**Kick-off: feed-axis servo motor, shaft height 63**

Our drives business sells inverters to builders of machine tools and handling robots. They want the matching motor from us. We need a permanent-magnet synchronous servo motor for one directly driven axis, without a holding brake. Plan for 20,000 a year.

**Ratings**
- 8.5 N m at stall, 7.5 N m at 2000 rpm (1.57 kW), 26 N m peak.
- Our inverter runs on 400 V mains with a 600 V link. It gives up to 382 V, 3 A continuous and 10 A peak.
- Belt pull of 900 N at the middle of the shaft end, with 300 N axially either way. Bearings to last 15,000 h at 2000 rpm.

**Interfaces**
- Flange with the spigot and bolt circle of IEC 60072 FF130: spigot 110 j6 x 3.5, four 9 mm holes on a 130 mm circle.
- Shaft end 24 k6 x 50, key 8 x 7 x 40, M8 centre thread. A pulley may sit right up to the shaft's shoulder, level with the flange face.
- Power through a six-pin M23 connector whose outlet turns by hand through at least 240 degrees.
- Signals and 24 V through RJ45. The sealed plug's hood needs a 17 x 14 mm port.

**Room and mass**
- Body within the frame's 126 mm square before paint. At most 210 mm behind the flange face and 115 mm above the axis, connector included.
- At most 10.5 kg.

**Environment and safety**
- IP64 with both plugs on, in air up to 40 C.
- The inverter must read the winding's temperature. That circuit needs reinforced insulation from the winding to IEC 61800-5-1.

**Position and service**
- Absolute position within one turn, 20 bits.
- A fitter must be able to change the position sensor on site without setting the commutation angle again.

**Cost**
- Works cost of 180 euros or less at full volume.

# The design

**What 8.5 N m asks of a 126 mm frame**

Torque comes from shear at the air gap. With a 72 mm stator bore and 67.5 mm of iron, stall needs 8.5 / (2π x 0.036² x 0.0675) = 15.5 kPa, and peak needs 47 kPa. Both are reasonable for NdFeB magnets without a fan.

The frame's width is fixed, so the first question is what fills it. An aluminium sleeve with a 5 mm wall leaves 116 mm for the sheets. Torque goes with the bore squared, so the same length gives only 85%, and the stack must grow by about 12 mm. That still fits in 210 mm, but it costs a sleeve and more steel, copper and magnet. I make the stack itself the outer wall. A 0.2 mm epoxy skin closes the edges of the sheets, under the paint. The 180 euro aim settles this.

**Twelve teeth, and a winding caught between volts and amps**

A distributed winding needs perhaps 25 mm of end turns at each end. Coils on single teeth stand only 11 mm out of the iron, which saves about 28 mm; with the longer end turns the motor would pass 210 mm. So there are 12 slots, 8 poles and four coils in series per phase.

Each coil has 80 turns of 0.71 mm wire. I estimate 176 V per 1000 rpm, which is √3 x 176 / 104.7 = 2.9 N m/A cold, and about 2.7 hot. The rated point then takes about 370 V of the 382 V available. Stall takes 8.5 / 2.7 = 3.15 A, slightly over the inverter's 3 A. More turns would cure the current, but 84 turns need 370 x 84 / 80 = 389 V. With 80 turns I keep the speed but leave a small shortfall at stall. Before release the coils must go to at least 84 turns, which by estimate only just bring stall to 8.5 / (2.7 x 84 / 80) = 3.0 A; the torque per amp of a hot motor must be measured before their number is fixed. The inverter must then weaken the field near 2000 rpm to stay within 382 V, and whether its 3 A suffice for that has to be worked out first.

The wire carries 3.15 / 0.396 = 8 A/mm², so the winding runs hot, at an estimated 140 to 155 C. Its insulation must suit class F:

- Slot liners and wedges are PPSU with 0.5 mm walls, cut from extruded profile.
- The wedge fills the lane that the winding needle leaves, and so parts the two phases in each slot.
- Coil formers and the link ring are moulded in PPS-GF40.
- A flat Pt1000 with reinforced insulation lies inside one wedge, between two coils.

**A rotor that cogs less**

Twelve slots and eight poles cog 24 times a turn, once every 15 degrees. Three rotor packs set 5 degrees apart cancel the main part of this. Three kinds of sheet would do it; one sheet with three key notches does it with one tool.

Eight magnets per pack are glued to a 64 mm core. At 2000 rpm each pulls outward with 0.0118 x 0.0336 x 209² = 17 N, which puts 8 x 17 / (2π x 0.3 x 22) = 3.3 MPa into two layers of glass tape. They bear some hundreds of MPa, so they are ample, and carry no eddy currents. The gap over the tape is 0.5 mm. Key and empty notches leave the rotor unbalanced, and the end plates are too thin to drill for it. Putty under their rims corrects it.

**Belt pull and the two bearings**

The bearing centres lie 15 and 127.5 mm behind the flange face, and the belt pulls 25 mm ahead of it. The front bearing carries 900 x 152.5 / 112.5 = 1220 N, the rear one 320 N.

A 6206 in front locates the shaft both ways between shoulders and circlips. With 300 N of thrust and 85 N of spring load, its equivalent load is about 1.4 kN. With a capacity of 19.5 kN, life is (19.5 / 1.4)³ = 2700 million turns, or 22,000 h. A 6204 slides in the rear shield against a wave spring, which takes up heat growth. Both have C3 play, FKM lips and grease for 150 C.

The C45 shaft is lightly stressed. Even a 20 mm round, which is what the keyway leaves across, sees 17 MPa in torsion at peak torque, and 29 MPa in bending from the belt's 900 x 0.025 = 22.5 N m at the shoulder. Together they make √(29² + 3 x 17²) = 41 MPa. Tripled for the notches, that is about 125 MPa, half of what C45 bears in rotating bending. The front bearing's hub starts 1.5 mm behind the flange face, so that a pulley runs clear.

**Why the front is two castings**

The tie screws must be tight before the rotor goes in. With a single front casting, the 71 mm rotor couldn't pass the 62 mm bearing seat, and the stack could only be clamped with the rotor and its magnets already inside. Instead, four M6 x 100 screws clamp a front ring, the stack and the rear shield together. The flange then brings the rotor with it and is held by four M6 x 25.

Round end sheets make a 2 mm spigot at each end of the stack, centred in turned 110 mm registers. At only 5 kN a screw, friction holds 4 x 5000 x 0.15 x 0.0615 = 184 N m, seven times the peak torque. Slotted spring pins clock the parts and carry earth through the bare edges of the sheets.

**An encoder that can be changed on site**

A code disc straight on the motor shaft is cheapest, but each new one must be aligned on the motor. I give the encoder its own shaft and two 688 bearings, in a module calibrated by itself. A 66 mm pilot and a dowel place it, and four M4 screws release it.

An Oldham coupling joins the shafts. Each hub has one wide and one narrow dog and sits on a flat, and the motor shaft's flat is in line with the rotor's key. The coupling disc can still go on a quarter turn wrong, which puts the encoder half a turn off. That is two whole electrical periods, so commutation holds; the zero holds only if the fitter lines up the marks. Two opposite optical readers cancel the disc's eccentricity.

**How the pieces are made**

At 20,000 a year, dies pay. Flange, ring, shield, encoder housing, encoder carrier and rotor end plates are A380 die castings, with about 0.6 mm left on machined faces. The ring's two registers are finished in one chucking, and so are the shield's stator register and bearing seat. Stator and rotor sheets are M400-50A from one progressive die, with the rotor sheet blanked from the stator sheet's middle, so that it takes no strip of its own. The shaft is turned, and its journals and drive end are ground; the coupling hubs are sintered.

**Leads and seals**

The bought M23 elbow turns through 270 degrees. Three phase leads and earth, each 1.25 mm², pass a silicone grommet under it. The links lie in grooves in the link ring, and the star point in a cradle between them. The phase leads and the sensor's lead have spare loops, so that they can be threaded before the shield closes.

O-rings seal the encoder housing and the connector, a gasket the signal port, and liquid gasket the body's three joints. The front bearing's own lips seal the shaft.

**Assembly and service**

1. Bond the stack, fit liners and formers, wind, push in wedges and sensor, connect and impregnate.
2. Close shield and ring with the tie screws.
3. Build the rotor, press the flange with its bearing on the shaft, and guide both into the stator.
4. Fit the coupling disc and the encoder module, then the connector.

To change the encoder, pull the signal plug, undo four screws, draw the module back and unplug the temperature sensor.

**Check against the brief**

- Stall torque: missed by about 5% on 3 A, which gives 3 x 2.7 = 8.1 N m; 8.5 N m takes 3.15 A. The model still has coils of 80 turns.
- 7.5 N m at 2000 rpm: not shown. By estimate 80 turns leave only 3% of voltage in hand, and the 84 or more that stall needs rely on field weakening. Voltage and current must be worked out from measured EMF and inductance, then tested.
- 26 N m at 10 A: not shown. The estimate of 27 N m leaves only 4% for saturation. That loss, and whether the hot magnets withstand 10 A, must be worked out before turns and stack length are fixed; to be tested.
- Bearing life: met for fatigue, 22,000 h against 15,000 h; grease life to be tested.
- Flange: met, with four 9 mm holes on 130 mm. The spigot is turned to the j6 band, -0.009 to +0.013 mm; a lower limit of -0.010 mm would be easier on the lathe, but reaches 0.001 mm below j6.
- Shaft end, key, thread and pulley clearance: met; 24 k6 x 50, 8 x 7 x 40, M8 and 1.5 mm.
- Power outlet: met, 270 degrees for the 240 asked. RJ45 port: met, 17 x 14 mm.
- Room: met; 126 mm square, 188 of 210 mm behind the face, 103 of 115 mm above the axis.
- Mass: met, 9.1 of 10.5 kg.
- IP64: to be tested. The shaft has no seal besides the bearing's lips. If they let water in, a lip seal must go before the bearing, which then has to move back.
- 40 C air: to be tested. The encoder board may reach 100 C, and its plugs are rated for 105 C. The winding may reach class F's full 155 C. Both temperatures must be worked out before release.
- Winding temperature and its insulation: met by the sensor's rating; assembly to be tested.
- Position, 20 bits: met by the readers' rating; accuracy to be tested.
- Encoder change: commutation met; the zero depends on the marks.
- 180 euros: not costed; pieces, bought parts and labour must be priced first. The bare stack, the shared lamination strip and the cut profiles serve it.

design.py (build123d, millimetres) builds the pieces and their assembly, and ends with product, the parts list, where each made piece names the folder of its shop programs. Its other words: bodies: what moves as one, the first standing still; joins: how the copies of a body hold; joints: a tree, each at 0 in the pose drawn; holds_by: the pair that keeps a setting, or hand, or load; flexible: thin and springy; cables: drawn only; order: each copy with the way it comes from, and how far; show: about six seconds of the product at work; stands: false if it is held, hung or bolted down; mounted: what a wall, door or bench holds; in_place: wound, tied or threaded where it sits; carries: the load of its use; yearly: how many are made in a year; spec: the ratings, loads, sizes and flows of such a product; drives: what moves each axis; tolerances: datums, sizes and fits that matter, by piece. Part 1 of 3:

FILE: design.py
"""Synchronous servo motor: shaft height 63, 8 poles, 8.5 N m, 2000 rpm, absolute encoder, no brake.

Each piece is drawn with the motor's axis as its z, pointing to the rear, and y up.
"""

from math import asin, cos, degrees, radians, sin, sqrt, tan

from build123d import *


# ---- Stations along the axis, from the flange face
AXIS_HEIGHT = 63
FLANGE_LEN = 20
RING_LEN = 20
SHEET = 0.5  # with its varnish
SHEETS = 135  # stacks are built to height under pressure, a sheet more or less, and so hold 0.25 either way
STACK_LEN = SHEETS * SHEET
END_SHEETS = 4  # round sheets at each end of the stack, inside the castings
END_LEN = END_SHEETS * SHEET
SHIELD_LEN = 44
STACK_AT = FLANGE_LEN + RING_LEN
SHIELD_AT = STACK_AT + STACK_LEN
ENCODER_AT = SHIELD_AT + SHIELD_LEN
IRON_FROM, IRON_TO, IRON_LEN = STACK_AT - END_LEN, SHIELD_AT + END_LEN, STACK_LEN + 2 * END_LEN

# ---- Body outlines: half width, shoulder height, channel wall, channel radius, edge radius
STATOR_OUTLINE = (AXIS_HEIGHT, 60.3, 38, 14, 2)
RING_OUTLINES = {0: (62.3, 58.3, 37.2, 9, 1.5), 10: (62.7, 59.6, 37.7, 9, 1.8), RING_LEN: (AXIS_HEIGHT, 60.3, 38, 9, 2)}
SHIELD_OUTLINES = {0: STATOR_OUTLINE, 22: (61.4, 58.3, 37.5, 13.8, 2.4), SHIELD_LEN: (57.3, 53.3, 36.7, 13.4, 3)}
SHIELD_ROOM = {0: (58.5, 55.8, 33.6, 16, 2), 20: (57, 54, 32.9, 16.5, 2), 39.5: (53.8, 50.2, 32, 16, 2)}
SHIELD_EDGE, SHIELD_FLAT_D, SHIELD_FALL = 1, 108, 8  # the back falls away toward the corners, in degrees
SHIELD_LAND_D = 90  # faced for the encoder housing
SKIN = 0.2

# ---- Casting and fits
STOCK = 0.6
DRAFT = 2
CAST_FILLET = 1.2
LEAD_IN = 0.5
EDGE_BREAK = 0.3
PILOT_PLAY = 0.03
PRESS = 0.04
BEARING_PRESS = 0.005  # k5 on the journals, k6 on the shaft end
JOURNAL_FIT, SHAFT_END_FIT = (0.002, 0.011), (0.002, 0.015)  # their limits, ISO 286
KEY_PRESS = 0.03  # P9
GLUE = 0.05
THREADS = {2.5: (0.45, 5.5, 6.5), 3: (0.5, 5.5, 6.5), 4: (0.7, 9, 10.5), 6: (1, 14.5, 17), 8: (1.25, 19, 25)}  # pitch, tapped depth, drilled depth
REAM_STOCK, REAM_CLEAR, DRILL_POINT = 0.2, 0.6, 140

# ---- Flange: IEC 60072 FF130, spigot 110 j6, four holes for M8
PLATE, PLATE_DRAFT, PLATE_STEP = 10, 0.25, 0.25
FLANGE_CROWN, FLANGE_CORNER = 175, 9
SPIGOT_D, SPIGOT_LEN = 110, 3.5
SPIGOT_FIT = (-0.009, 0.013)  # j6
MOUNT_PCD, MOUNT_D, MOUNT_SPOT_D, MOUNT_SPOT = 130, 9, 15, 0.3
PANEL_LEN, PANEL_WIDE, PANEL_DEEP, PANEL_BEVEL = 10, 37, 0.7, 1
RECESS_D, WEB_AT, WEB = 104, 13.5, 4.5
HUB_D, HUB_LEN, HUB_LIP_D = 71, 26, 55
HUB_AT = 1.5  # a pulley on the shaft's shoulder runs clear of the bearing hub
REGISTER_D, REGISTER_LEN, REGISTER_WALL = 100, 3, 3
RIB, FLANGE_RIBS = 3, 8
CORNER_CORE_D, CORNER_CORE_PCD, CORNER_CORE_ASIDE = 4, 117, 6.5  # pockets beside each mounting hole
SCREW_CORE_D, SCREW_CORE_PCD, SCREW_CORE_ANGLE = 3.5, 112.6, 55.5  # beside each flange screw

# ---- Screws and dowels of the body
BOLT_PCD, BOLT, BOLT_HOLE = 123, 6, 6.6
TIE_ANGLE, TIE_LEN = 30, 100
TIE_LEAD_D, TIE_LEAD = 7.6, 12  # the thread lies behind a cored lead
FLANGE_SCREW_ANGLE, FLANGE_SCREW_LEN = 60, 25
COUNTERBORE_D, COUNTERBORE_DEEP = 10.5, 7
CORED_HOLE_D, CORED_HOLE_DEEP = 4.6, 17
CORE_OUT_R, CORE_OUT_WIDE, CORE_OUT_FROM, CORE_OUT_TO, CORE_OUT_D, CORE_OUT_FLOOR = 57, 4.8, 6.5, 19, 9.5, 4
POCKET_LEN, POCKET_WALL, POCKET_FLOOR, POCKET_R = 10, 25.1, 47.5, 5.6
CHANNEL_STEP = 17
RING_BORE_D, RING_LIP = 107, 3.5  # the earthed lip ends well short of the end turns
RING_BAY_R, RING_BAY_PITCH, RING_BAY = 52.6, 27, (12, 18, 2.5)
# The round end sheets are the stack's spigots: they centre ring and shield in turned registers
STACK_REGISTER_D, STACK_REGISTER_DEEP = 110, END_LEN + 0.5  # H7
END_SHEET_D = STACK_REGISTER_D - PILOT_PLAY
# Spring pins (ISO 8752) bear without play on the bare edge of every outer sheet and in the castings' bare holes: they clock and earth stack, ring and flange
DOWEL_D, DOWEL_LEN, STACK_PIN_LEN, DOWEL_PCD, DOWEL_DEEP = 4, 12, 80, 116, 7
DOWEL_WALL, DOWEL_SLOT, DOWEL_TIP = 0.8, 0.5, 0.75

# ---- Stator
SLOTS, BORE_D, TOOTH = 12, 72, 9.6
SLOT_FROM, SLOT_TO, SLOT_MOUTH, SLOT_CORNER = 38.2, 51.3, 3, 0.9
LINER_WALL, LINER_PLAY = 0.5, 0.03  # liners and wedges
FORMER_BASE, FORMER_SADDLE, FORMER_HIGH, FORMER_D, FORMER_WALL, FORMER_BORE = 3, 1.5, 11.5, 106.2, 1.25, 73
FORMER_CORE = (9, 5.6, 2.5)
CHEEK_R, CHEEK = 37.55, (1.4, 11)
LINER_PROUD, LINER_FLAP = FORMER_BASE, 3.7  # 3.5 of creepage from wire to iron at the stack's ends
WEDGE_PROUD, WEDGE_FOOT, WEDGE_CORNER = 10.5, 4.5, 0.5  # its feet lap the liner's flaps: 3.6 of creepage to the tooth tips
COIL_FROM, COIL_TO, NEEDLE_LANE, TURNS, WIRE_D = 39.1, 49.3, 2.6, 80, 0.71  # 50 mm2 of wire in square lay, in 58 mm2 beside the lane
COIL_HEEL = (50.6, 1.8)  # the first layers run on into the slot's corner: how far, and how thick
COIL_CORE, COIL_EYE = TOOTH + 2 * (LINER_WALL + LINER_PLAY), FORMER_BASE + FORMER_SADDLE
SENSOR_SIZE, SENSOR_ANGLE, SENSOR_R, SENSOR_AT = (4, 1.5, 12), 285, 46, IRON_TO - 6  # in its sleeve, between the two walls of a wedge

# ---- Link ring: a groove for each phase, and a cradle for the star point
LINK_RING_AT, LINK_RING_D, LINK_FLOOR = IRON_TO + FORMER_HIGH, 106, 2
LINK_HUB_GAP = 0.8  # its floor closes round the rear bearing's hub, and so shuts the leads' spare loops off from the rotor
SENSOR_HOLE, SENSOR_HOLE_R = 2.5, 33  # the sensor's lead comes up through it, and the impregnating resin holds it there
LINK_R, LINK_PITCH, LINK_RIB, LINK_RIB_HIGH = 44.3, 3.3, 1.1, 2.2
LINK_WINDOW, LINK_WINDOW_ARC, TERMINAL_ANGLE = 2, 21, 5
LINK_TAB, LINK_TAB_R, LINK_TABS = (1.2, 8.6, 1.5), 37.7, 3
PHASE_R = {"U": LINK_R - LINK_PITCH, "V": LINK_R, "W": LINK_R + LINK_PITCH}
FIRST_COIL = {"U": 3, "V": 4, "W": 2}
STAR_R, STAR_ANGLE, STAR_SIZE, STAR_CRADLE = LINK_R - LINK_PITCH / 2, 68, (4.5, 9), 6
STAR_HIGH = LINK_FLOOR + STAR_SIZE[0] / 2 + GLUE
STAR_GATES = {1: (44, 77), 2: (40, 58)}  # rib: the angles between which it is open for the three tails

# ---- Rotor
POLES, MAGNET_RINGS, SKEW, MAGNET_ARC = 8, 3, 5, 38
PACK_SHEETS, PACK_LEN, MAGNET_PLAY = SHEETS // MAGNET_RINGS, STACK_LEN / MAGNET_RINGS, 0.4
MAGNET_LEN = PACK_LEN - MAGNET_PLAY
CORE_D, CORE_BORE, CORE_HOLE, CORE_HOLE_PCD, NIB = 64, 34, 6.5, 51, (1.6, 3.3)
CORE_KEY, CORE_KEY_LEN, CORE_KEY_DEEP, NOTCH_PLAY, NOTCH_DEEP = 5, 63, 3, 0.05, 2.3  # DIN 6885 A
NOTCH_STEP = 3 * 360 / POLES - SKEW  # each pack goes on the key by another of the sheet's three notches, which sets its skew
MAGNET_D, BANDAGE_D, BANDAGE_OVER = 70.4, 71, 5
END_PLATE_LEN, END_PLATE_WEB, END_PLATE_WALL = 6, 2.5, 3

# ---- Bearings (bore, outside, width) and their stations
FRONT_BEARING, FRONT_BEARING_AT = (30, 62, 16), 7
REAR_BEARING, REAR_BEARING_AT = (20, 47, 14), 120.5
ENCODER_BEARING, ENCODER_BEARING_GAP = (8, 16, 5), 3
BORE_CLIP_GROOVE, BORE_CLIP_SLOT, BORE_CLIP_T = 65, 2.15, 2  # DIN 472
SHAFT_CLIP_GROOVE, SHAFT_CLIP_SLOT, SHAFT_CLIP_T = 28.6, 1.6, 1.5  # DIN 471
SPRING_D, SPRING_BORE, SPRING_T, SPRING_HIGH, SPRING_BITE = 46.6, 39.2, 0.6, 2.2, 0.15  # 3.9 high when free; drawn a little into ring and seat
PRELOAD_D, PRELOAD_BORE, PRELOAD_T, PRELOAD_HIGH, PRELOAD_BITE = 15.6, 12.8, 0.2, 0.9, 0.08  # the encoder's, 1.9 high when free; drawn likewise

# ---- Shaft: end 24 k6 x 50 to IEC 60072, key DIN 6885 A, centre thread DIN 332 M8
SHAFT_D, SHAFT_END, SHAFT_CHAMFER = 24, 50, 1
KEY_B, KEY_H, KEY_LEN, KEY_DEEP, KEY_ANGLE = 8, 7, 40, 4, 228
CENTRE_THREAD, CENTRE_CONE_D = 8, 11
COLLAR_D, REAR_COLLAR_D, TAIL_CENTRE_D = 37, 26, 3
STUB_D, STUB_LEN, STUB_FLAT, STUB_FLAT_RUN = 7, 4.3, 2.5, 0.2  # the flat is in line with both keys
STUB_AT = REAR_BEARING_AT + REAR_BEARING[2] + 0.5

# ---- Rear shield
PAD_LEN, PAD_WIDE, PAD_HIGH, PAD_DRAFT = 38.5, 32.6, 62.5, 1
PAD_BREAK_FROM = 13  # the pad's edges are broken from where it stands clear of the crown
CONNECTOR_AT = 125
LEAD_HOLE, LEAD_HOLE_DEEP, LEAD_PCD = 16, 10.5, 9
LEAD_SEAL_D, LEAD_SEAL_LEN, LEAD_COLLAR_D, LEAD_COLLAR = 17.2, 5, 19, 1.4  # free sizes
LEAD_WAYS = {"U": (-30, 150), "V": (-90, 210), "W": (90, 330), "PE": (30, 90)}  # angle in the lead seal, angle of the contact
LINK_D, LEAD_D, SIGNAL_D = 1.2, 1.9, 0.9
REAR_HUB_D, REAR_HUB_AT, REAR_HUB_BORE, REAR_HUB_FLAT = 54, 12, 40, 25.9  # the flat leaves the sensor's lead a straight way
BOSS_AT, BOSS_D, TIE_BOSS_D, PIN_BOSS_D, PAD_BOSS_D = 30, 9, 13, 11, 10
EARTH_R, EARTH_AT, EARTH_SPOT_D, EARTH_SCREW, EARTH_SCREW_LEN = 44, 28, 12, 4, 8  # the boss is spot-faced and stays bare
LUG_T, LUG_TUBE, LUG_REACH = 1.6, 4.2, 14
LOCK_D, LOCK_WIDE, LOCK_T = 7.6, 1.5, 0.9  # DIN 127 B
WIRE_HOLE, WIRE_HOLE_R, BUSH_LEN, BUSH_WALL, BUSH_HEAD = 6, 29.6, 6, 0.4, (6.6, 0.8)  # passes the sensor's plug
REGISTER_DEEP, REGISTER_BACK = 5.5, 3  # for the encoder

COUPLING_D, COUPLING_BOSS_D, COUPLING_ARM, COUPLING_HUB_LEN, COUPLING_DISC = 26, 14, 7, 4.5, 5.8
COUPLING_PLAY = (ENCODER_AT - STUB_AT - 2 * COUPLING_HUB_LEN - COUPLING_DISC) / 2
COUPLING_DISC_AT = STUB_AT + COUPLING_HUB_LEN + COUPLING_PLAY
DOGS = {0: 4.5, 180: 3}  # angle: width
DOG_FROM, DOG_HIGH, DOG_POINT, DOG_STOCK = 10.5, 6.7, 1, 0.2
DOG_PRELOAD, DOG_SLOT_FROM, DOG_FUNNEL, DOG_LEAD = 0.09, 5.5, 0.8, 30  # points and funnels catch 1.8 aside, which is 8 degrees
FINGER, FINGER_SLIT, COUPLING_BORE = 1.3, 1, 4
MARK_ANGLE, MARK = 45, 2  # both hubs' pointers go in line with the disc's notch

# ---- Encoder, from the rear shield's face; carrier and housing are one module, which four screws release
CARRIER_D, CARRIER_PILOT, CARRIER_WALL, CARRIER_HUB_D, CARRIER_RECESS_D = 66, 4.5, 2.5, 22, 29
CARRIER_FRONT, CARRIER_BACK, CARRIER_RIM, CARRIER_LAND_D = -1, 1.7, 2.2, 52.6
CARRIER_LEAD, CARRIER_BACK_LEAD, CARRIER_LEAD_ANGLE, HOUSING_PLAY = 2, 1, 20, 0.2
CARRIER_SCREW_PCD, CARRIER_SCREW_LEN, CARRIER_SCREW_ANGLES, CARRIER_BOSS_D = 55, 8, (21, 159, 249), 6
ENCODER_HUB_LEN = 2 * ENCODER_BEARING[2] + ENCODER_BEARING_GAP
INNER_SHOULDER_D, OUTER_SHOULDER_D = 10.4, 13.4
DISC_D, DISC_BORE, DISC_T, DISC_AT, DISC_FLANGE_D = 36, 10, 1, 15.5, 20
BOARD_D, BOARD_T, BOARD_AT, BOARD_NOTCH_D = 54, 1.6, 19, 7.6
POST_PCD, POST_D, BOARD_SCREW, BOARD_SCREW_LEN, BOARD_HOLE = 45, 7, 2.5, 6, 2.7
POST_ANGLES, BOARD_PIN_ANGLES, BOARD_PIN_HOLE = (45, 135, 225, 315), (0, 200), 3.05
PIN_D, PIN_LEN, PIN_R, PIN_HOLE, PIN_DEEP, PIN_BOSS = 3, 8, 24.5, 3.02, 4, 6.5
SEAT_GLUE, SEAT_SLIDE = 0.03, 0.005  # the rear bearing is glued in, the front one slides on its spring
READER_SIZE, READER_R, READER_ANGLES = (5, 5, 0.9), 14.5, (270, 90)  # the mean of two opposite readers is free of the disc's eccentricity
SOCKET_DEEP, SOCKET_HIGH, SOCKET_PITCH, PLUG_PROUD, PLUG_STOP, PLUG_MID = 4.05, 4.25, 1.25, 2, 0.8, 1.8  # JST GH
SIGNAL_SOCKET_AT, SENSOR_SOCKET_AT = 18, -14
INLET_R, INLET_D, INLET_LEN, INLET_HEAD, INLET_ASIDE = 27.4, 6, 3, (8.5, 1.2), 0.3  # the sensor's socket in the module's front
LOOP_AT, LOOP_RISE = -7, 6.6  # the pigtail's spare length lets it be plugged in before the housing goes on

# ---- Encoder housing
HOUSING_LEN, HOUSING_CROWN = 32.5, 4
HOUSING_R = {0: 34.6, 16: 33.5, HOUSING_LEN: 31.3}
HOUSING_ROOM_R, HOUSING_WALL = (29.2, 27.8), 2.5
GROOVE_WIDE, GROOVE_DEEP, GROOVE_STEP, GROOVE_FLARE = 7, 1.3, 42, 24
TOP_BAND_WIDE, TOP_BAND_DEEP = 35, 1.1
FOOT_D, FOOT, EAR, EAR_PCD, EAR_D, EAR_SEAT_D, EAR_SCREW, EAR_SCREW_LEN, EAR_HOLE = 75, 4, 2.5, 78, 10, 8.4, 4, 10, 4.5
SEAL_CORD, GLAND_WIDE, GLAND_DEEP = 1.5, 2.1, 1.15
TOWER_FROM, TOWER_STEP, TOWER_TO, TOWER_TOP, TOWER_DRAFT = 12.2, 19.8, 28.4, 45.1, 1.5
TOWER_WIDE, TOWER_ROUND, TOWER_BACK_WIDE, TOWER_BACK_ROUND, STEP_ROUND = 20, 8, 22, 2, 0.2
TOWER_MID = (TOWER_FROM + TOWER_TO) / 2
SHOULDER_TOP, SHOULDER_BEVEL, SHOULDER, SHOULDER_ENDS = 34.8, 0.9, 0.8, 0.3  # heights, and how far it stands out at the sides and at the ends
SKIRT, SKIRT_FALL = ((33.7, 0.5, 0), (26.8, 6.7, 4.7)), 6  # height amid the tower, and spread at the sides and ends; fall toward the rear in degrees
NOSE_AT, NOSE_WIDE, NOSE_KNEE, NOSE_RAMP, NOSE_ROUND = 9.2, 9, 42.6, 37, 2.3  # the ramp falls from the tower's top, in degrees
# The tower is the signal port's shell: the hood of a sealed plug enters its bore, lands on the gasket and latches in three pockets, one of them inside the nose
PORT, PORT_DEEP, PORT_LEAD = (17, 14, 6.7, 3), 7, 0.3  # width, length, front and rear radius
LATCH_AT, LATCH_HIGH, LATCH_DEEP, LATCH_D, LATCH_BACK = 41.4, 1.5, 0.8, 10, 1.7
LATCHES = [(0, (PORT[1] - LATCH_D) / 2 + LATCH_DEEP), *((side * ((PORT[0] - LATCH_D) / 2 + LATCH_DEEP), -LATCH_BACK) for side in (1, -1))]
JACK_SIZE, JACK_LEN, JACK_FLANGE, JACK_FLOOR = (14.3, 11.8, 5.4, 1), 12, 1.2, 1.5  # RJ45, IEC 60603-7
PORT_GASKET_WIDE, PORT_GASKET_T, PORT_GASKET_ROOM = 1.4, 1, 0.4  # it has room to bulge when the latched hood squeezes it by a quarter
JACK_TOP = TOWER_TOP - PORT_DEEP + JACK_FLANGE

# ---- Power connector, M23 x 1
SWIVEL, SWIVEL_RANGE = 13, 270
BASE, BASE_FOOT, BASE_HIGH, BASE_PCD, BASE_SCREW, BASE_SCREW_LEN = 28, 3.4, 9, 32, 3, 8
BASE_SEAL_BORE, SWIVEL_D, SWIVEL_SEAL_BORE, SWIVEL_LEN = 22, 21, 18.5, 6
NECK_D, NECK_AT, ELBOW_BACK, ELBOW_TOP, ELBOW_CHAMFER, SEAM_KNEE = 27.2, 11.7, 14.8, 40.6, 3, (5, 32.3)
BARREL_D, BARREL_HIGH, BARREL_FRONT = 26.6, 25.7, 22.3
FLUTES = ((12, 31), (30, 29), (48, 26), (64, 22), (120, 12))  # angle from the top, length
NECK_SCOOP = (4, 12)  # the square back rises out of the round neck: where the scoop starts, and how high
MOUTH_D, MOUTH_BORE, MOUTH_FRONT, THREAD_D, THREAD_FROM, THREAD_RINGS, THREAD_DEEP = 21, 19, 40, 23, 35.2, 7, 0.5
ELBOW_BORE, MOUTH_SEAT, INSERT_FACE, INSERT_LEN = 16, 5, 29, 12
CONTACT_D, CONTACT_LEN, CONTACT_PCD, CONTACTS = 2, 21, 11, 6


def polar(r, angle):
    return r * cos(radians(angle)), r * sin(radians(angle))


def slope(length, angle=DRAFT):
    return length * tan(radians(angle))


def four(diameter, angle):
    return PolarLocations(diameter / 2, 4, angle)


def half_section(*points):
    """The outline (radius, z) of a round piece."""
    with BuildSketch(Plane.XZ) as section:
        with BuildLine():
            Polyline(*points, close=True)
        make_face()
    return section.sketch


def taper(d, start, end, angle=DRAFT):
    """A drafted round from z = start, where it is d across, narrowing toward z = end."""
    with BuildPart() as cone:
        revolve(half_section((0, start), (d / 2, start), (d / 2 - slope(abs(end - start), angle), end), (0, end)), Axis.Z)
    return cone.part


def drilled(d, depth, mouth=0, mouth_depth=0):
    """A blind hole from z = 0 down with the drill's point; its first length is tapped or reamed to the mouth's size."""
    first = [(mouth / 2, 0), (mouth / 2, -mouth_depth), (d / 2, -mouth_depth)] if mouth else [(d / 2, 0)]
    with BuildPart() as hole:
        revolve(half_section((0, 0), *first, (d / 2, -depth), (0, -depth - slope(d / 2, 90 - DRILL_POINT / 2))), Axis.Z)
    return hole.part


def tapped(size):
    pitch, thread, depth = THREADS[size]
    return drilled(size - pitch, depth, size, thread)


def reamed(d, depth):
    return drilled(round(d - REAM_STOCK, 1), depth + REAM_CLEAR, d, depth)


def broken_hole(d, length):
    """A through hole from z = 0 up, with both mouths chamfered."""
    r, c = d / 2, EDGE_BREAK
    with BuildPart() as hole:
        revolve(half_section((0, 0), (r + c, 0), (r, c), (r, length - c), (r + c, length), (0, length)), Axis.Z)
    return hole.part


def stack_register():
    """The outline (radius, depth) of the recess that takes the stack's spigot."""
    r = STACK_REGISTER_D / 2
    return [(r + EDGE_BREAK, 0), (r, EDGE_BREAK), (r, STACK_REGISTER_DEEP)]


def facing_front(z):
    return Location((0, 0, z), (180, 0, 0))


def body_outline(z, half, shoulder, wall, hollow, edge):
    """Four crowned sides with a rounded channel along each corner."""
    with BuildSketch(Plane.XY.offset(z)) as outline:
        with BuildLine() as rim:
            corners = []
            for quarter in range(4):
                a, b, c, d, e, f = (Vector(p).rotate(Axis.Z, 90 * quarter) for p in (
                    (shoulder, -wall), (half, 0), (shoulder, wall), (wall + hollow, wall), (wall, wall + hollow), (wall, shoulder)))
                ThreePointArc(a, b, c)
                Line(c, d)
                RadiusArc(d, e, hollow)
                Line(e, f)
                corners += [a, c]
        make_face()
        fillet([v for v in outline.vertices() if any((Vector(v) - c).length < 0.01 for c in corners)], edge)
    return outline.sketch


def flange_outline(z, half):
    with BuildSketch(Plane.XY.offset(z)) as outline:
        with BuildLine():
            centre = FLANGE_CROWN - half
            corner = (sqrt(2 * FLANGE_CROWN**2 - centre**2) - centre) / 2
            for quarter in range(4):
                ThreePointArc(*(Vector(p).rotate(Axis.Z, 90 * quarter) for p in ((corner, -corner), (half, 0), (corner, corner))))
        make_face()
        fillet(outline.vertices(), FLANGE_CORNER)
    return outline.sketch


def side_panels(joint, way):
    """One half of the sunk panel on both sides; it runs from the joint, where it is deepest, and ends in a bevel."""
    near, far, wide = RING_OUTLINES[0][0], RING_OUTLINES[10][0], PANEL_WIDE / 2
    rows = ((-1, near - PANEL_DEEP, wide), (PANEL_LEN - PANEL_BEVEL / 2, far - PANEL_DEEP, wide - 0.2), (PANEL_LEN + PANEL_BEVEL, far + PANEL_DEEP, wide - 0.3))
    with BuildPart() as panels:
        for side in (1, -1):
            for along, middle, half in rows:
                rim = middle - half**2 / (2 * FLANGE_CROWN)
                with BuildSketch(Plane.XY.offset(joint + way * along)):
                    with BuildLine():
                        ThreePointArc((side * rim, -half), (side * middle, 0), (side * rim, half))
                        Polyline((side * rim, half), (side * (rim + 3), half + 3), (side * (rim + 3), -half - 3), (side * rim, -half))
                    make_face()
            loft(ruled=True)
    return panels.part


def core_outs(z):
    """Two curved slots in each side keep the casting's walls thin."""
    with BuildSketch(Plane.XY.offset(z)) as slots:
        for start in (-CORE_OUT_TO, CORE_OUT_FROM):
            with PolarLocations(0, 4):
                SlotArc(CenterArc((0, 0), CORE_OUT_R, start, CORE_OUT_TO - CORE_OUT_FROM, mode=Mode.PRIVATE), CORE_OUT_WIDE)
    return slots.sketch


# ---------------------------------------------------------------- flange


def flange_casting():
    bore, seat = FRONT_BEARING[1] / 2, FRONT_BEARING_AT + FRONT_BEARING[2]
    nose, tail, web_back = -SPIGOT_LEN - STOCK, FLANGE_LEN + REGISTER_LEN + STOCK, WEB_AT + WEB
    half, _, wall, hollow, _ = RING_OUTLINES[0]
    with BuildPart() as flange:
        loft([flange_outline(-STOCK, AXIS_HEIGHT), flange_outline(PLATE, AXIS_HEIGHT - PLATE_DRAFT)])
        loft([flange_outline(PLATE, AXIS_HEIGHT - PLATE_DRAFT - PLATE_STEP), flange_outline(FLANGE_LEN + STOCK, half)])
        with BuildSketch(Plane.XY.offset(PLATE)):  # corner channels for the mounting bolts
            with GridLocations(2 * wall + 40.6, 2 * wall + 40.6, 2, 2):
                RectangleRounded(40, 40, hollow - 0.3)
        extrude(amount=FLANGE_LEN, taper=-1.7, mode=Mode.SUBTRACT)
        add(side_panels(FLANGE_LEN, -1), mode=Mode.SUBTRACT)
        add(taper(SPIGOT_D + 2 * STOCK, 0, nose))
        add(taper(REGISTER_D + 2 * STOCK, FLANGE_LEN, tail))
        add(taper(HUB_D + 1, FLANGE_LEN, HUB_LEN))
        with BuildSketch(Plane.XZ) as dishes:  # front recess and the room for the coil ends
            hub, front, back, lean = HUB_D / 2, RECESS_D / 2, REGISTER_D / 2 - REGISTER_WALL, slope(WEB_AT - nose, 2.5)
            Polygon((hub, nose), (front, nose), (front - lean, WEB_AT), (hub + lean, WEB_AT), align=None)
            Polygon((hub + lean / 2, web_back), (back, web_back), (back + lean / 2, HUB_LEN), (hub, HUB_LEN), align=None)
            fillet(dishes.vertices().filter_by_position(Axis.Y, WEB_AT, web_back), CAST_FILLET)
        revolve(axis=Axis.Z, mode=Mode.SUBTRACT)
        with BuildSketch(Plane.XY.offset(web_back)):
            with PolarLocations((HUB_D + REGISTER_D - 2 * REGISTER_WALL) / 4, FLANGE_RIBS, 180 / FLANGE_RIBS):
                Rectangle((REGISTER_D - HUB_D) / 2, RIB)
        extrude(amount=WEB, taper=5)
        revolve(half_section((0, nose), (HUB_D / 2 + 1, nose), (HUB_D / 2 + 1, HUB_AT), (bore - 0.3, HUB_AT), (bore - 1.1, seat - STOCK), (HUB_LIP_D / 2 - STOCK, seat - STOCK),
                             (HUB_LIP_D / 2 - STOCK - 0.2, HUB_LEN), (0, HUB_LEN)), Axis.Z, mode=Mode.SUBTRACT)
        extrude(core_outs(FLANGE_LEN + STOCK), amount=CORE_OUT_FLOOR - FLANGE_LEN - STOCK, taper=2.5, mode=Mode.SUBTRACT)
        with four(BOLT_PCD, TIE_ANGLE):  # pockets in the flange face keep its corners from freezing porous
            add(taper(CORE_OUT_D, -STOCK, FLANGE_LEN - CORE_OUT_FLOOR, 2.5), mode=Mode.SUBTRACT)
        for side in (1, -1):
            with four(CORNER_CORE_PCD, 45 + side * CORNER_CORE_ASIDE):
                add(taper(CORNER_CORE_D, -STOCK, COUNTERBORE_DEEP, 4), mode=Mode.SUBTRACT)
        with four(SCREW_CORE_PCD, SCREW_CORE_ANGLE):
            add(taper(SCREW_CORE_D, FLANGE_LEN + STOCK, WEB_AT - 1, 4), mode=Mode.SUBTRACT)
        with four(MOUNT_PCD, 45):
            add(taper(MOUNT_D - 0.5, -STOCK, PLATE + 1), mode=Mode.SUBTRACT)
        with four(BOLT_PCD, FLANGE_SCREW_ANGLE):
            add(taper(COUNTERBORE_D + 0.6, -STOCK, COUNTERBORE_DEEP), mode=Mode.SUBTRACT)
            add(taper(BOLT_HOLE - 0.5, COUNTERBORE_DEEP, FLANGE_LEN + STOCK), mode=Mode.SUBTRACT)
    return flange.part


def make_flange():
    bore, seat, groove = FRONT_BEARING[1] / 2, FRONT_BEARING_AT + FRONT_BEARING[2], FRONT_BEARING_AT - BORE_CLIP_T
    spigot, pilot, tail, c = SPIGOT_D / 2, (REGISTER_D - PILOT_PLAY) / 2, FLANGE_LEN + REGISTER_LEN, LEAD_IN
    with BuildPart() as flange:
        add(flange_casting())
        revolve(half_section((45, -6), (80, -6), (80, 0), (spigot, 0), (spigot, c - SPIGOT_LEN), (spigot - c, -SPIGOT_LEN), (45, -SPIGOT_LEN)), Axis.Z, mode=Mode.SUBTRACT)
        revolve(half_section((45, tail), (pilot - c, tail), (pilot, tail - c), (pilot, FLANGE_LEN), (80, FLANGE_LEN), (80, HUB_LEN), (45, HUB_LEN)), Axis.Z, mode=Mode.SUBTRACT)
        revolve(half_section((0, HUB_AT), (bore + c, HUB_AT), (bore, HUB_AT + c), (bore, groove), (BORE_CLIP_GROOVE / 2, groove), (BORE_CLIP_GROOVE / 2, groove + BORE_CLIP_SLOT), (bore, groove + BORE_CLIP_SLOT),
                             (bore, seat), (HUB_LIP_D / 2, seat), (HUB_LIP_D / 2, HUB_LEN), (0, HUB_LEN)), Axis.Z, mode=Mode.SUBTRACT)  # bearing seat H7
        chamfer(flange.faces().filter_by(Plane.XY).sort_by_distance((0, AXIS_HEIGHT, 0))[0].outer_wire().edges(), EDGE_BREAK)
        with four(MOUNT_PCD, 45):
            add(broken_hole(MOUNT_D, PLATE - MOUNT_SPOT), mode=Mode.SUBTRACT)
        with Locations((0, 0, PLATE)), four(MOUNT_PCD, 45):
            Cylinder(MOUNT_SPOT_D / 2, 2 * MOUNT_SPOT, mode=Mode.SUBTRACT)
        with four(BOLT_PCD, FLANGE_SCREW_ANGLE):
            Cylinder(BOLT_HOLE / 2, 2 * FLANGE_LEN, mode=Mode.SUBTRACT)
        with Locations((0, DOWEL_PCD / 2, FLANGE_LEN)):
            add(drilled(DOWEL_D, DOWEL_DEEP), mode=Mode.SUBTRACT)
    return flange.part


# ---------------------------------------------------------------- front ring


def ring_casting():
    rear, wall = RING_LEN + STOCK, STATOR_OUTLINE[2]
    stations = {0: -STOCK, RING_LEN: rear}
    with BuildPart() as ring:
        loft([body_outline(stations.get(z, z), *row) for z, row in RING_OUTLINES.items()])
        with BuildPart(mode=Mode.PRIVATE) as web:  # the channel steps out to the stator's
            with Locations((wall + 5, wall + 5, rear)):
                Box(13, 13, rear - CHANNEL_STEP, align=(Align.CENTER, Align.CENTER, Align.MAX))
            with Locations((wall + 15, wall + 15)):
                add(taper(31.4, CHANNEL_STEP, rear, 3), mode=Mode.SUBTRACT)
        with PolarLocations(0, 4):
            add(web.part)
        add(side_panels(0, 1), mode=Mode.SUBTRACT)
        with BuildSketch(Plane.XY.offset(POCKET_LEN)):  # pockets for the tie screws' heads
            with PolarLocations(0, 4):
                with Locations((POCKET_FLOOR + 12, POCKET_WALL + 12)):
                    RectangleRounded(24, 24, POCKET_R)
        extrude(amount=-POCKET_LEN - 1, taper=-DRAFT, mode=Mode.SUBTRACT)
        lip = REGISTER_D / 2 - STOCK
        revolve(half_section((0, -STOCK), (lip + 0.2, -STOCK), (lip, RING_LIP), (RING_BORE_D / 2 - 0.2, RING_LIP), (RING_BORE_D / 2 + 0.4, rear), (0, rear)), Axis.Z, mode=Mode.SUBTRACT)
        with BuildSketch(Plane.XY.offset(rear)):  # core-outs
            with PolarLocations(0, 4):
                with Locations((RING_BAY_R, -RING_BAY_PITCH / 2), (RING_BAY_R, RING_BAY_PITCH / 2)):
                    RectangleRounded(*RING_BAY)
        extrude(amount=RING_LIP + CORE_OUT_FLOOR - rear, taper=2.5, mode=Mode.SUBTRACT)
        extrude(core_outs(-STOCK), amount=RING_LIP + STOCK, taper=4, mode=Mode.SUBTRACT)
        with four(BOLT_PCD, TIE_ANGLE):
            add(taper(BOLT_HOLE - 0.5, rear, POCKET_LEN - 1), mode=Mode.SUBTRACT)
        with four(BOLT_PCD, FLANGE_SCREW_ANGLE):
            add(taper(CORED_HOLE_D, -STOCK, CORED_HOLE_DEEP), mode=Mode.SUBTRACT)
    return ring.part


def make_front_ring():
    register = REGISTER_D / 2
    with BuildPart() as ring:
        add(ring_casting())
        Box(150, 150, RING_LEN, align=(Align.CENTER, Align.CENTER, Align.MIN), mode=Mode.INTERSECT)
        revolve(half_section((0, 0), (register + LEAD_IN, 0), (register, LEAD_IN), (register, RING_LIP), (0, RING_LIP)), Axis.Z, mode=Mode.SUBTRACT)
        revolve(half_section((0, RING_LEN), *((r, RING_LEN - deep) for r, deep in stack_register()), (0, RING_LEN - STACK_REGISTER_DEEP)), Axis.Z, mode=Mode.SUBTRACT)
        with Locations((0, 0, RING_LEN)), four(BOLT_PCD, TIE_ANGLE):
            Cylinder(BOLT_HOLE / 2, 2 * (RING_LEN - POCKET_LEN), mode=Mode.SUBTRACT)
        with four(BOLT_PCD, FLANGE_SCREW_ANGLE), Locations(facing_front(0)):
            add(tapped(BOLT), mode=Mode.SUBTRACT)
        with Locations((DOWEL_PCD / 2, 0, RING_LEN), Pos(0, DOWEL_PCD / 2) * facing_front(0)):
            add(reamed(DOWEL_D, DOWEL_DEEP), mode=Mode.SUBTRACT)
    return ring.part


# ---------------------------------------------------------------- stator

SLOT_HALF_ANGLE = 180 / SLOTS


def slot_half_width(r):
    return slope(r, SLOT_HALF_ANGLE) - TOOTH / 2 / cos(radians(SLOT_HALF_ANGLE))


def slot_outline():
    """One slot, lying along x, with its mouth toward the bore."""
    near, far = SLOT_FROM, SLOT_TO
    with BuildSketch() as slot:
        Polygon((near, -slot_half_width(near)), (far, -slot_half_width(far)), (far, slot_half_width(far)), (near, slot_half_width(near)), align=None)
        fillet(slot.vertices(), SLOT_CORNER)
        with Locations((BORE_D / 2, 0)):
            Rectangle(8, SLOT_MOUTH)
    return slot.sketch


def lamination_outline():
    half, shoulder, wall, hollow, edge = STATOR_OUTLINE
    return body_outline(0, half - SKIN, shoulder - SKIN, wall - SKIN, hollow + SKIN, edge - SKIN)


def make_stack_sealing():
    """The cured epoxy that closes the edges of the sheets, which are the motor's outer wall."""
    with BuildPart() as skin:
        with BuildSketch():
            add(body_outline(0, *STATOR_OUTLINE))
            add(lamination_outline(), mode=Mode.SUBTRACT)
        extrude(amount=STACK_LEN)
    return skin.part


def bore_and_slots():
    with BuildSketch() as openings:
        Circle(BORE_D / 2)
        with PolarLocations(0, SLOTS, SLOT_HALF_ANGLE):
            add(slot_outline())
    return openings.sketch


def make_stator_lamination():
    with BuildPart() as sheet:
        with BuildSketch():
            add(lamination_outline())
            add(bore_and_slots(), mode=Mode.SUBTRACT)
            with four(BOLT_PCD, TIE_ANGLE):
                Circle(BOLT_HOLE / 2, mode=Mode.SUBTRACT)
            with Locations((DOWEL_PCD / 2, 0)):
                Circle(DOWEL_D / 2, mode=Mode.SUBTRACT)
        extrude(amount=SHEET)
    return sheet.part


def make_end_lamination():
    """A stator sheet blanked round; four of them are a spigot."""
    with BuildPart() as sheet:
        with BuildSketch():
            Circle(END_SHEET_D / 2)
            add(bore_and_slots(), mode=Mode.SUBTRACT)
        extrude(amount=SHEET)
    return sheet.part


def slot_profile(half, radius):
    """A section of even wall; half is its middle line from a free edge toward the slot's bottom, and is mirrored."""
    with BuildSketch() as section:
        with BuildLine():
            FilletPolyline(*half, *((x, -y) for x, y in reversed(half)), radius=radius)
        trace(line_width=LINER_WALL)
    return section.sketch


def make_slot_liner():
    inset = LINER_PLAY + LINER_WALL / 2
    near, far, side = SLOT_FROM + inset, SLOT_TO - inset, inset / cos(radians(SLOT_HALF_ANGLE))
    with BuildPart() as liner:
        section = slot_profile([(near, slot_half_width(SLOT_FROM) - LINER_FLAP), (near, slot_half_width(near) - side), (far, slot_half_width(far) - side)], SLOT_CORNER - inset)
        extrude(section, amount=IRON_LEN + 2 * LINER_PROUD, dir=(0, 0, 1))
    return liner.part


def make_slot_wedge():
    """Pushed into the needle's lane after winding: it shuts both coils in, and parts the two phases by two walls, out to the end turns."""
    inset, wall = LINER_PLAY + 1.5 * LINER_WALL, NEEDLE_LANE / 2 - LINER_PLAY - LINER_WALL / 2
    with BuildPart() as wedge:
        section = slot_profile([(SLOT_FROM + inset, WEDGE_FOOT), (SLOT_FROM + inset, wall), (SLOT_TO - inset, wall)], WEDGE_CORNER)
        extrude(section, amount=IRON_LEN + 2 * WEDGE_PROUD, dir=(0, 0, 1))
    return wedge.part


def make_coil_former():
    wall_mid = (FORMER_D - FORMER_WALL) / 2
    with BuildPart() as former:
        with BuildSketch():
            Circle(FORMER_D / 2)
            Circle(FORMER_BORE / 2, mode=Mode.SUBTRACT)
            with PolarLocations(0, SLOTS, SLOT_HALF_ANGLE):
                add(slot_outline(), mode=Mode.SUBTRACT)
        extrude(amount=FORMER_BASE)
        with BuildSketch(Plane.XY.offset(FORMER_BASE)):  # outer wall, and a cheek on each tooth tip
            Circle(wall_mid + FORMER_WALL / 2)
            Circle(wall_mid - FORMER_WALL / 2, mode=Mode.SUBTRACT)
            with PolarLocations(CHEEK_R, SLOTS):
                Rectangle(*CHEEK)
        extrude(amount=FORMER_HIGH - FORMER_BASE, taper=0.8)
        with BuildPart(mode=Mode.PRIVATE) as saddle:  # the wire bends round it, clear of the liners' edges
            with BuildSketch(Plane.YZ.offset(CHEEK_R)):
                with Locations((0, FORMER_BASE)):
                    SlotOverall(TOOTH - 0.2, 2 * FORMER_SADDLE)
            extrude(amount=wall_mid - CHEEK_R - 0.2)
        with PolarLocations(0, SLOTS):
            add(saddle.part)
        with BuildSketch():
            with PolarLocations((COIL_FROM + COIL_TO) / 2, SLOTS):
                RectangleRounded(*FORMER_CORE[:2], 1)
        extrude(amount=FORMER_CORE[2], taper=3, mode=Mode.SUBTRACT)
    return former.part


def coil_build(r):
    """How thick the coil is at r along its tooth."""
    return slope(r, SLOT_HALF_ANGLE) - NEEDLE_LANE / 2 / cos(radians(SLOT_HALF_ANGLE)) - COIL_CORE / 2


def make_coil():
    """Wound round the tooth that lies along x; z = 0 is the middle of the stack."""
    core_len = IRON_LEN + 2 * COIL_EYE
    with BuildPart() as coil:
        for r, build in ((COIL_FROM, coil_build(COIL_FROM)), (COIL_TO, coil_build(COIL_TO)), COIL_HEEL):
            with BuildSketch(Plane.YZ.offset(r)):
                RectangleRounded(COIL_CORE + 2 * build, core_len + 2 * build, build + FORMER_SADDLE)
        loft(ruled=True)
        with BuildSketch(Plane.YZ.offset(COIL_FROM)):
            RectangleRounded(COIL_CORE, core_len, FORMER_SADDLE)
        extrude(amount=COIL_HEEL[0] - COIL_FROM, mode=Mode.SUBTRACT)
    return coil.part


def hub_opening():
    """It follows the rear shield's hub and its flat."""
    with BuildSketch() as opening:
        Circle(REAR_HUB_D / 2 + LINK_HUB_GAP)
        with Locations((0, -REAR_HUB_FLAT - LINK_HUB_GAP)):
            Rectangle(REAR_HUB_D, REAR_HUB_D, align=(Align.CENTER, Align.MAX), mode=Mode.SUBTRACT)
    return opening.sketch


def make_link_ring():
    """It lies on the rear former; the coils' ends come up through its windows."""
    with BuildPart() as ring:
        with BuildSketch():
            Circle(LINK_RING_D / 2)
            add(hub_opening(), mode=Mode.SUBTRACT)
            with Locations(polar(SENSOR_HOLE_R, SENSOR_ANGLE)):
                Circle(SENSOR_HOLE / 2, mode=Mode.SUBTRACT)
            for phase, r in PHASE_R.items():
                with PolarLocations(0, SLOTS // 3, 360 / SLOTS * FIRST_COIL[phase]):
                    SlotArc(CenterArc((0, 0), r, -LINK_WINDOW_ARC / 2, LINK_WINDOW_ARC, mode=Mode.PRIVATE), LINK_WINDOW, mode=Mode.SUBTRACT)
        extrude(amount=LINK_FLOOR)
        with BuildSketch(Plane.XY.offset(LINK_FLOOR)):
            for rib in reversed(range(4)):
                r = LINK_R + (rib - 1.5) * LINK_PITCH
                if rib in STAR_GATES:
                    start, end = STAR_GATES[rib]
                    SlotArc(CenterArc((0, 0), r, end, 360 + start - end, mode=Mode.PRIVATE), LINK_RIB)
                else:
                    add(Circle(r + LINK_RIB / 2, mode=Mode.PRIVATE) - Circle(r - LINK_RIB / 2, mode=Mode.PRIVATE))
            with PolarLocations(STAR_R, 1, STAR_ANGLE):
                Rectangle(2 * LINK_PITCH, STAR_CRADLE)
        extrude(amount=LINK_RIB_HIGH)
        with Locations((0, 0, STAR_HIGH)), PolarLocations(STAR_R, 1, STAR_ANGLE):
            Cylinder(STAR_SIZE[0] / 2 + SEAT_GLUE, STAR_CRADLE + 1, rotation=(90, 0, 0), mode=Mode.SUBTRACT)
        with BuildSketch():  # tabs between the former's cheeks centre and clock it
            with PolarLocations(LINK_TAB_R, LINK_TABS, SLOT_HALF_ANGLE):
                Rectangle(*LINK_TAB[:2])
        extrude(amount=-LINK_TAB[2], taper=5)
    return ring.part


def make_temperature_sensor():
    with BuildPart() as sensor:
        Box(*SENSOR_SIZE)
        fillet(sensor.edges().filter_by(Axis.Z), 0.3)
    return sensor.part


def make_star_point():
    with BuildPart() as sleeve:
        Cylinder(STAR_SIZE[0] / 2, STAR_SIZE[1])
        Cylinder(STAR_SIZE[0] / 2 - 0.8, STAR_SIZE[1], mode=Mode.SUBTRACT)
    return sleeve.part


# ---------------------------------------------------------------- rear shield

SPRING_SEAT = REAR_BEARING_AT + REAR_BEARING[2] + SPRING_HIGH - SHIELD_AT
PAD_CENTRE = CONNECTOR_AT - SHIELD_AT
REGISTER_FLOOR = SHIELD_LEN - REGISTER_DEEP


def on_pad():
    return Locations(Plane((0, PAD_HIGH, PAD_CENTRE), x_dir=(1, 0, 0), z_dir=(0, 1, 0)))


def pad_rim(out):
    """The pad's three free edges (x, z), moved outward by so much."""
    near, far = (PAD_WIDE / 2 - slope(z + STOCK, PAD_DRAFT) + out for z in (PAD_BREAK_FROM, PAD_LEN + out))
    return [(-near, PAD_BREAK_FROM), (-far, PAD_LEN + out), (far, PAD_LEN + out), (near, PAD_BREAK_FROM)]


def pad_edge_break():
    with BuildPart() as cut:
        for top, mode in ((EDGE_BREAK, Mode.ADD), (-EDGE_BREAK, Mode.SUBTRACT)):
            for height, out in ((PAD_HIGH, top), (PAD_HIGH - 2 * EDGE_BREAK, EDGE_BREAK)):
                with BuildSketch(Plane.XZ.offset(-height)):
                    Polygon(*reversed(pad_rim(out)), align=None)
            loft(mode=mode)
    return cut.part


def lead_hole_core(reach=2):
    with BuildPart() as core:
        with on_pad():
            add(taper(LEAD_HOLE - 0.6 + 2 * slope(reach - 1), reach, -LEAD_HOLE_DEEP))
    return core.part


def rear_hub(floor):
    flat = REAR_HUB_FLAT + slope(floor - REAR_HUB_AT, 1)
    with BuildPart() as hub:
        add(taper(REAR_HUB_D + 2 * slope(floor - REAR_HUB_AT), floor, REAR_HUB_AT))
        with BuildSketch(Plane.YZ):
            Polygon((-REAR_HUB_D, REAR_HUB_AT), (-REAR_HUB_FLAT, REAR_HUB_AT), (-flat, floor), (-REAR_HUB_D, floor), align=None)
        extrude(amount=REAR_HUB_D, both=True, mode=Mode.SUBTRACT)
    return hub.part

def shield_room():
    """What the core forms: the room for coil ends and leads, round the hub, bosses and ribs."""
    floor = max(SHIELD_ROOM)
    with BuildPart() as room:
        loft([body_outline(z or -STOCK, *row) for z, row in SHIELD_ROOM.items()])
        fillet(room.faces().sort_by(Axis.Z)[-1].edges(), CAST_FILLET)
        with four(BOLT_PCD, TIE_ANGLE):
            add(taper(TIE_BOSS_D, floor + 1, -1, 0.9), mode=Mode.SUBTRACT)
        with PolarLocations(DOWEL_PCD / 2 + 0.5, 2):
            add(taper(PIN_BOSS_D, floor + 1, -1, 1.5), mode=Mode.SUBTRACT)
        with Locations(*((side * BASE_PCD / 2 * cos(radians(45)), PAD_HIGH - 4.3) for side in (1, -1))):
            add(taper(PAD_BOSS_D, floor + 1, -1, 1.5), mode=Mode.SUBTRACT)
        add(rear_hub(floor), mode=Mode.SUBTRACT)
        add(taper(CARRIER_D + 2 * REGISTER_BACK, floor, REGISTER_FLOOR - REGISTER_BACK, 3), mode=Mode.SUBTRACT)
        with four(EAR_PCD, 45):
            add(taper(BOSS_D + 1, floor, BOSS_AT, 3), mode=Mode.SUBTRACT)
        with Locations((EARTH_R, 0)):
            add(taper(BOSS_D + 1, floor, EARTH_AT - STOCK, 3), mode=Mode.SUBTRACT)
        with BuildSketch(Plane.XY.offset(floor)):
            with Locations(*(Rot(0, 0, side + k * 45) for side in (0, 180) for k in (-1, 0, 1))):
                with Locations((REAR_HUB_D / 2 - 2, 0)):
                    Rectangle(35, RIB + 0.8, align=(Align.MIN, Align.CENTER))
        extrude(amount=BOSS_AT + 1 - floor, taper=3, mode=Mode.SUBTRACT)
    return room.part


def shield_casting():
    seat, lip = REAR_BEARING[1] / 2, REAR_HUB_BORE / 2
    with BuildPart() as shield:
        loft([body_outline(z or -STOCK, *row) for z, row in SHIELD_OUTLINES.items()])
        fall = SHIELD_LEN - slope(20, SHIELD_FALL)
        revolve(half_section((SHIELD_FLAT_D / 2, SHIELD_LEN), (SHIELD_FLAT_D / 2 + 20, fall), (SHIELD_FLAT_D / 2 + 20, SHIELD_LEN)), Axis.Z, mode=Mode.SUBTRACT)
        fillet([e for e in shield.edges() if e.bounding_box().min.Z > fall and Vector(e.center().X, e.center().Y).length > SHIELD_FLAT_D / 2 + 1], SHIELD_EDGE)
        with BuildSketch(Plane.XY.offset(-STOCK)):  # connector pad
            with Locations((0, PAD_HIGH + 1)):
                Rectangle(PAD_WIDE, 8, align=(Align.CENTER, Align.MAX))
        extrude(amount=PAD_LEN + STOCK, taper=PAD_DRAFT)
        add(taper(SHIELD_LAND_D, SHIELD_LEN, SHIELD_LEN + STOCK, 30))
        add(shield_room(), mode=Mode.SUBTRACT)
        revolve(half_section((0, REAR_HUB_AT), (seat - 0.3, REAR_HUB_AT), (seat - 0.95, SPRING_SEAT - STOCK), (lip - 0.85, SPRING_SEAT - STOCK), (lip - 0.3, REGISTER_FLOOR + STOCK),
                             (CARRIER_D / 2 - STOCK, REGISTER_FLOOR + STOCK), (CARRIER_D / 2 - 0.3, SHIELD_LEN + STOCK), (0, SHIELD_LEN + STOCK)), Axis.Z, mode=Mode.SUBTRACT)
        with four(BOLT_PCD, TIE_ANGLE):
            add(taper(TIE_LEAD_D, -STOCK, TIE_LEAD), mode=Mode.SUBTRACT)
            add(taper(CORED_HOLE_D, TIE_LEAD, TIE_LEAD + CORED_HOLE_DEEP), mode=Mode.SUBTRACT)
        add(lead_hole_core(), mode=Mode.SUBTRACT)
    return shield.part


def make_rear_shield():
    seat, lip, register, c = REAR_BEARING[1] / 2, REAR_HUB_BORE / 2, CARRIER_D / 2, LEAD_IN
    with BuildPart() as shield:
        add(shield_casting())
        Box(150, 150, SHIELD_LEN, align=(Align.CENTER, Align.CENTER, Align.MIN), mode=Mode.INTERSECT)  # both joint faces
        with on_pad():
            Box(2 * PAD_WIDE, 2 * PAD_LEN, 2, align=(Align.CENTER, Align.CENTER, Align.MIN), mode=Mode.SUBTRACT)
        revolve(half_section((0, REAR_HUB_AT), (seat + c, REAR_HUB_AT), (seat, REAR_HUB_AT + c), (seat, SPRING_SEAT), (lip, SPRING_SEAT), (lip, REGISTER_FLOOR), (register, REGISTER_FLOOR),
                             (register, SHIELD_LEN - 0.3), (register + 0.3, SHIELD_LEN), (0, SHIELD_LEN)), Axis.Z, mode=Mode.SUBTRACT)  # bearing seat H7, encoder register
        revolve(half_section((0, 0), *stack_register(), (0, STACK_REGISTER_DEEP)), Axis.Z, mode=Mode.SUBTRACT)
        with four(BOLT_PCD, TIE_ANGLE), Locations(facing_front(TIE_LEAD)):
            add(tapped(BOLT), mode=Mode.SUBTRACT)
        with Locations(Pos(DOWEL_PCD / 2, 0) * facing_front(0)):
            add(reamed(DOWEL_D, DOWEL_DEEP), mode=Mode.SUBTRACT)
        with Locations(Pos(EARTH_R, 0) * facing_front(EARTH_AT)):
            Cylinder(EARTH_SPOT_D / 2, 2 * STOCK, align=(Align.CENTER, Align.CENTER, Align.MIN), mode=Mode.SUBTRACT)
            add(tapped(EARTH_SCREW), mode=Mode.SUBTRACT)
        with Locations((0, 0, SHIELD_LEN)), four(EAR_PCD, 45):
            add(tapped(EAR_SCREW), mode=Mode.SUBTRACT)
        with Locations((0, -WIRE_HOLE_R, REGISTER_FLOOR)):
            add(drilled(WIRE_HOLE, REGISTER_BACK + 1), mode=Mode.SUBTRACT)
        with Locations((0, PIN_R, REGISTER_FLOOR)):
            add(reamed(PIN_HOLE, PIN_DEEP), mode=Mode.SUBTRACT)
        add(pad_edge_break(), mode=Mode.SUBTRACT)
        with on_pad():
            add(drilled(LEAD_HOLE, LEAD_HOLE_DEEP), mode=Mode.SUBTRACT)
            add(taper(LEAD_HOLE + 2 * EDGE_BREAK, 0, -2 * EDGE_BREAK, 45), mode=Mode.SUBTRACT)
        with on_pad(), four(BASE_PCD, 45):
            add(tapped(BASE_SCREW), mode=Mode.SUBTRACT)
    return shield.part


# ---------------------------------------------------------------- rotor

SHAFT_REAR = STUB_AT + STUB_LEN
KEYWAYS = ((SHAFT_D / 2 - KEY_DEEP, -SHAFT_END / 2, KEY_LEN, KEY_B), (CORE_BORE / 2 - CORE_KEY_DEEP, STACK_AT + STACK_LEN / 2, CORE_KEY_LEN, CORE_KEY))  # floor, station, length, width


def shaft_profile():
    """The shaft's outline (radius, z) from the drive end to the coupling stub."""
    end, front, rear = (SHAFT_D + BEARING_PRESS) / 2, (FRONT_BEARING[0] + BEARING_PRESS) / 2, (REAR_BEARING[0] + BEARING_PRESS) / 2
    collar, core, step, stub, c = COLLAR_D / 2, (CORE_BORE + PRESS) / 2, REAR_COLLAR_D / 2, (STUB_D - GLUE) / 2, LEAD_IN
    shoulder, core_from, core_to = FRONT_BEARING_AT + FRONT_BEARING[2], STACK_AT - END_PLATE_LEN, SHIELD_AT + END_PLATE_LEN + 1
    return [(end - SHAFT_CHAMFER, -SHAFT_END), (end, SHAFT_CHAMFER - SHAFT_END), (end, 0), (front - c, 0), (front, c), (front, shoulder), (collar - c, shoulder), (collar, shoulder + c),
            (collar, core_from), (core, core_from), (core, core_to - 1), (core - c, core_to), (step, core_to), (step, REAR_BEARING_AT), (rear, REAR_BEARING_AT), (rear, STUB_AT - c),
            (rear - c, STUB_AT), (stub, STUB_AT), (stub, SHAFT_REAR - c), (stub - c, SHAFT_REAR)]


def make_shaft():
    with BuildPart() as shaft:
        revolve(half_section((CENTRE_CONE_D / 2, -SHAFT_END), *shaft_profile(), (TAIL_CENTRE_D / 2, SHAFT_REAR), (0, SHAFT_REAR - slope(TAIL_CENTRE_D / 2, 60)),
                             (0, slope(CENTRE_CONE_D / 2, 60) - SHAFT_END)), Axis.Z)
        groove = FRONT_BEARING_AT - SHAFT_CLIP_T
        revolve(half_section((SHAFT_CLIP_GROOVE / 2, groove), (20, groove), (20, groove + SHAFT_CLIP_SLOT), (SHAFT_CLIP_GROOVE / 2, groove + SHAFT_CLIP_SLOT)), Axis.Z, mode=Mode.SUBTRACT)
        with Locations(facing_front(-SHAFT_END)):
            add(tapped(CENTRE_THREAD), mode=Mode.SUBTRACT)
        for floor, station, length, wide in KEYWAYS:
            with BuildSketch(Plane.YZ.offset(floor)):
                with Locations((0, station)):
                    SlotOverall(length, wide - KEY_PRESS, rotation=90)
            extrude(amount=wide, mode=Mode.SUBTRACT)
        with Locations((STUB_FLAT, 0, STUB_AT)):
            Box(STUB_D, STUB_D, STUB_LEN, align=(Align.MIN, Align.CENTER, Align.MIN), mode=Mode.SUBTRACT)
    return shaft.part


def parallel_key(wide, high, length):
    with BuildPart() as key:
        with BuildSketch():
            SlotOverall(length, wide)
        extrude(amount=high)
        chamfer(key.faces().sort_by(Axis.Z)[0].edges() + key.faces().sort_by(Axis.Z)[-1].edges(), 0.3)
    return key.part


def make_key():
    return parallel_key(KEY_B, KEY_H, KEY_LEN)


def make_core_key():
    return parallel_key(CORE_KEY, CORE_KEY, CORE_KEY_LEN)


def core_bore():
    with BuildSketch() as bore:
        Circle(CORE_BORE / 2)
        with PolarLocations(CORE_BORE / 2, MAGNET_RINGS, -NOTCH_STEP, 2 * NOTCH_STEP, endpoint=True):
            RectangleRounded(2 * NOTCH_DEEP, CORE_KEY + NOTCH_PLAY, 0.3)
    return bore.sketch


def make_rotor_lamination():
    with BuildPart() as sheet:
        with BuildSketch() as plate:
            Circle(CORE_D / 2)
            with PolarLocations(CORE_D / 2, POLES, 180 / POLES):  # nibs space the magnets
                Rectangle(*NIB)
            fillet([v for v in plate.vertices() if abs(v.Y) > 0.1], 0.3)
            add(core_bore(), mode=Mode.SUBTRACT)
            with PolarLocations(CORE_HOLE_PCD / 2, POLES):
                Circle(CORE_HOLE / 2, mode=Mode.SUBTRACT)
        extrude(amount=SHEET)
    return sheet.part


def make_magnet():
    inner = CORE_D / 2 + GLUE
    with BuildPart() as magnet:
        with BuildSketch(Plane.XZ.rotated((0, 0, -MAGNET_ARC / 2))):
            with Locations((inner, 0)):
                Rectangle(MAGNET_D / 2 - inner, MAGNET_LEN, align=Align.MIN)
        revolve(axis=Axis.Z, revolution_arc=MAGNET_ARC)
    return magnet.part


def make_bandage():
    with BuildPart() as bandage:
        under = [(MAGNET_D / 2 - slope(BANDAGE_OVER), -BANDAGE_OVER), (MAGNET_D / 2, 0), (MAGNET_D / 2, STACK_LEN), (MAGNET_D / 2 - slope(BANDAGE_OVER), STACK_LEN + BANDAGE_OVER)]
        revolve(half_section(*under, *((r + (BANDAGE_D - MAGNET_D) / 2, z) for r, z in reversed(under))), Axis.Z)
    return bandage.part


def end_plate_casting():
    bore, rim, web, top = CORE_BORE / 2, MAGNET_D / 2, END_PLATE_WEB, END_PLATE_LEN
    with BuildPart() as plate:
        revolve(half_section((bore - STOCK, -STOCK), (rim + slope(STOCK), -STOCK), (rim - slope(top), top), (rim - END_PLATE_WALL, top), (rim - END_PLATE_WALL - 0.3, web + 0.8),
                             (rim - END_PLATE_WALL - 1.1, web), (bore + END_PLATE_WALL + 1.1, web), (bore + END_PLATE_WALL + 0.3, web + 0.8), (bore + END_PLATE_WALL, top),
                             (bore - 0.25, top)), Axis.Z)
    return plate.part


def make_rotor_end_plate():
    # Its rim carries the bandage's edge, and holds the balancing putty under it; the putty, which differs from rotor to rotor, is left off
    bore, c = CORE_BORE / 2, 0.4
    with BuildPart() as plate:
        add(end_plate_casting())
        revolve(half_section((bore + c, 0), (MAGNET_D, 0), (MAGNET_D, END_PLATE_LEN), (bore + c, END_PLATE_LEN), (bore, END_PLATE_LEN - c), (bore, c)), Axis.Z, mode=Mode.INTERSECT)
    return plate.part
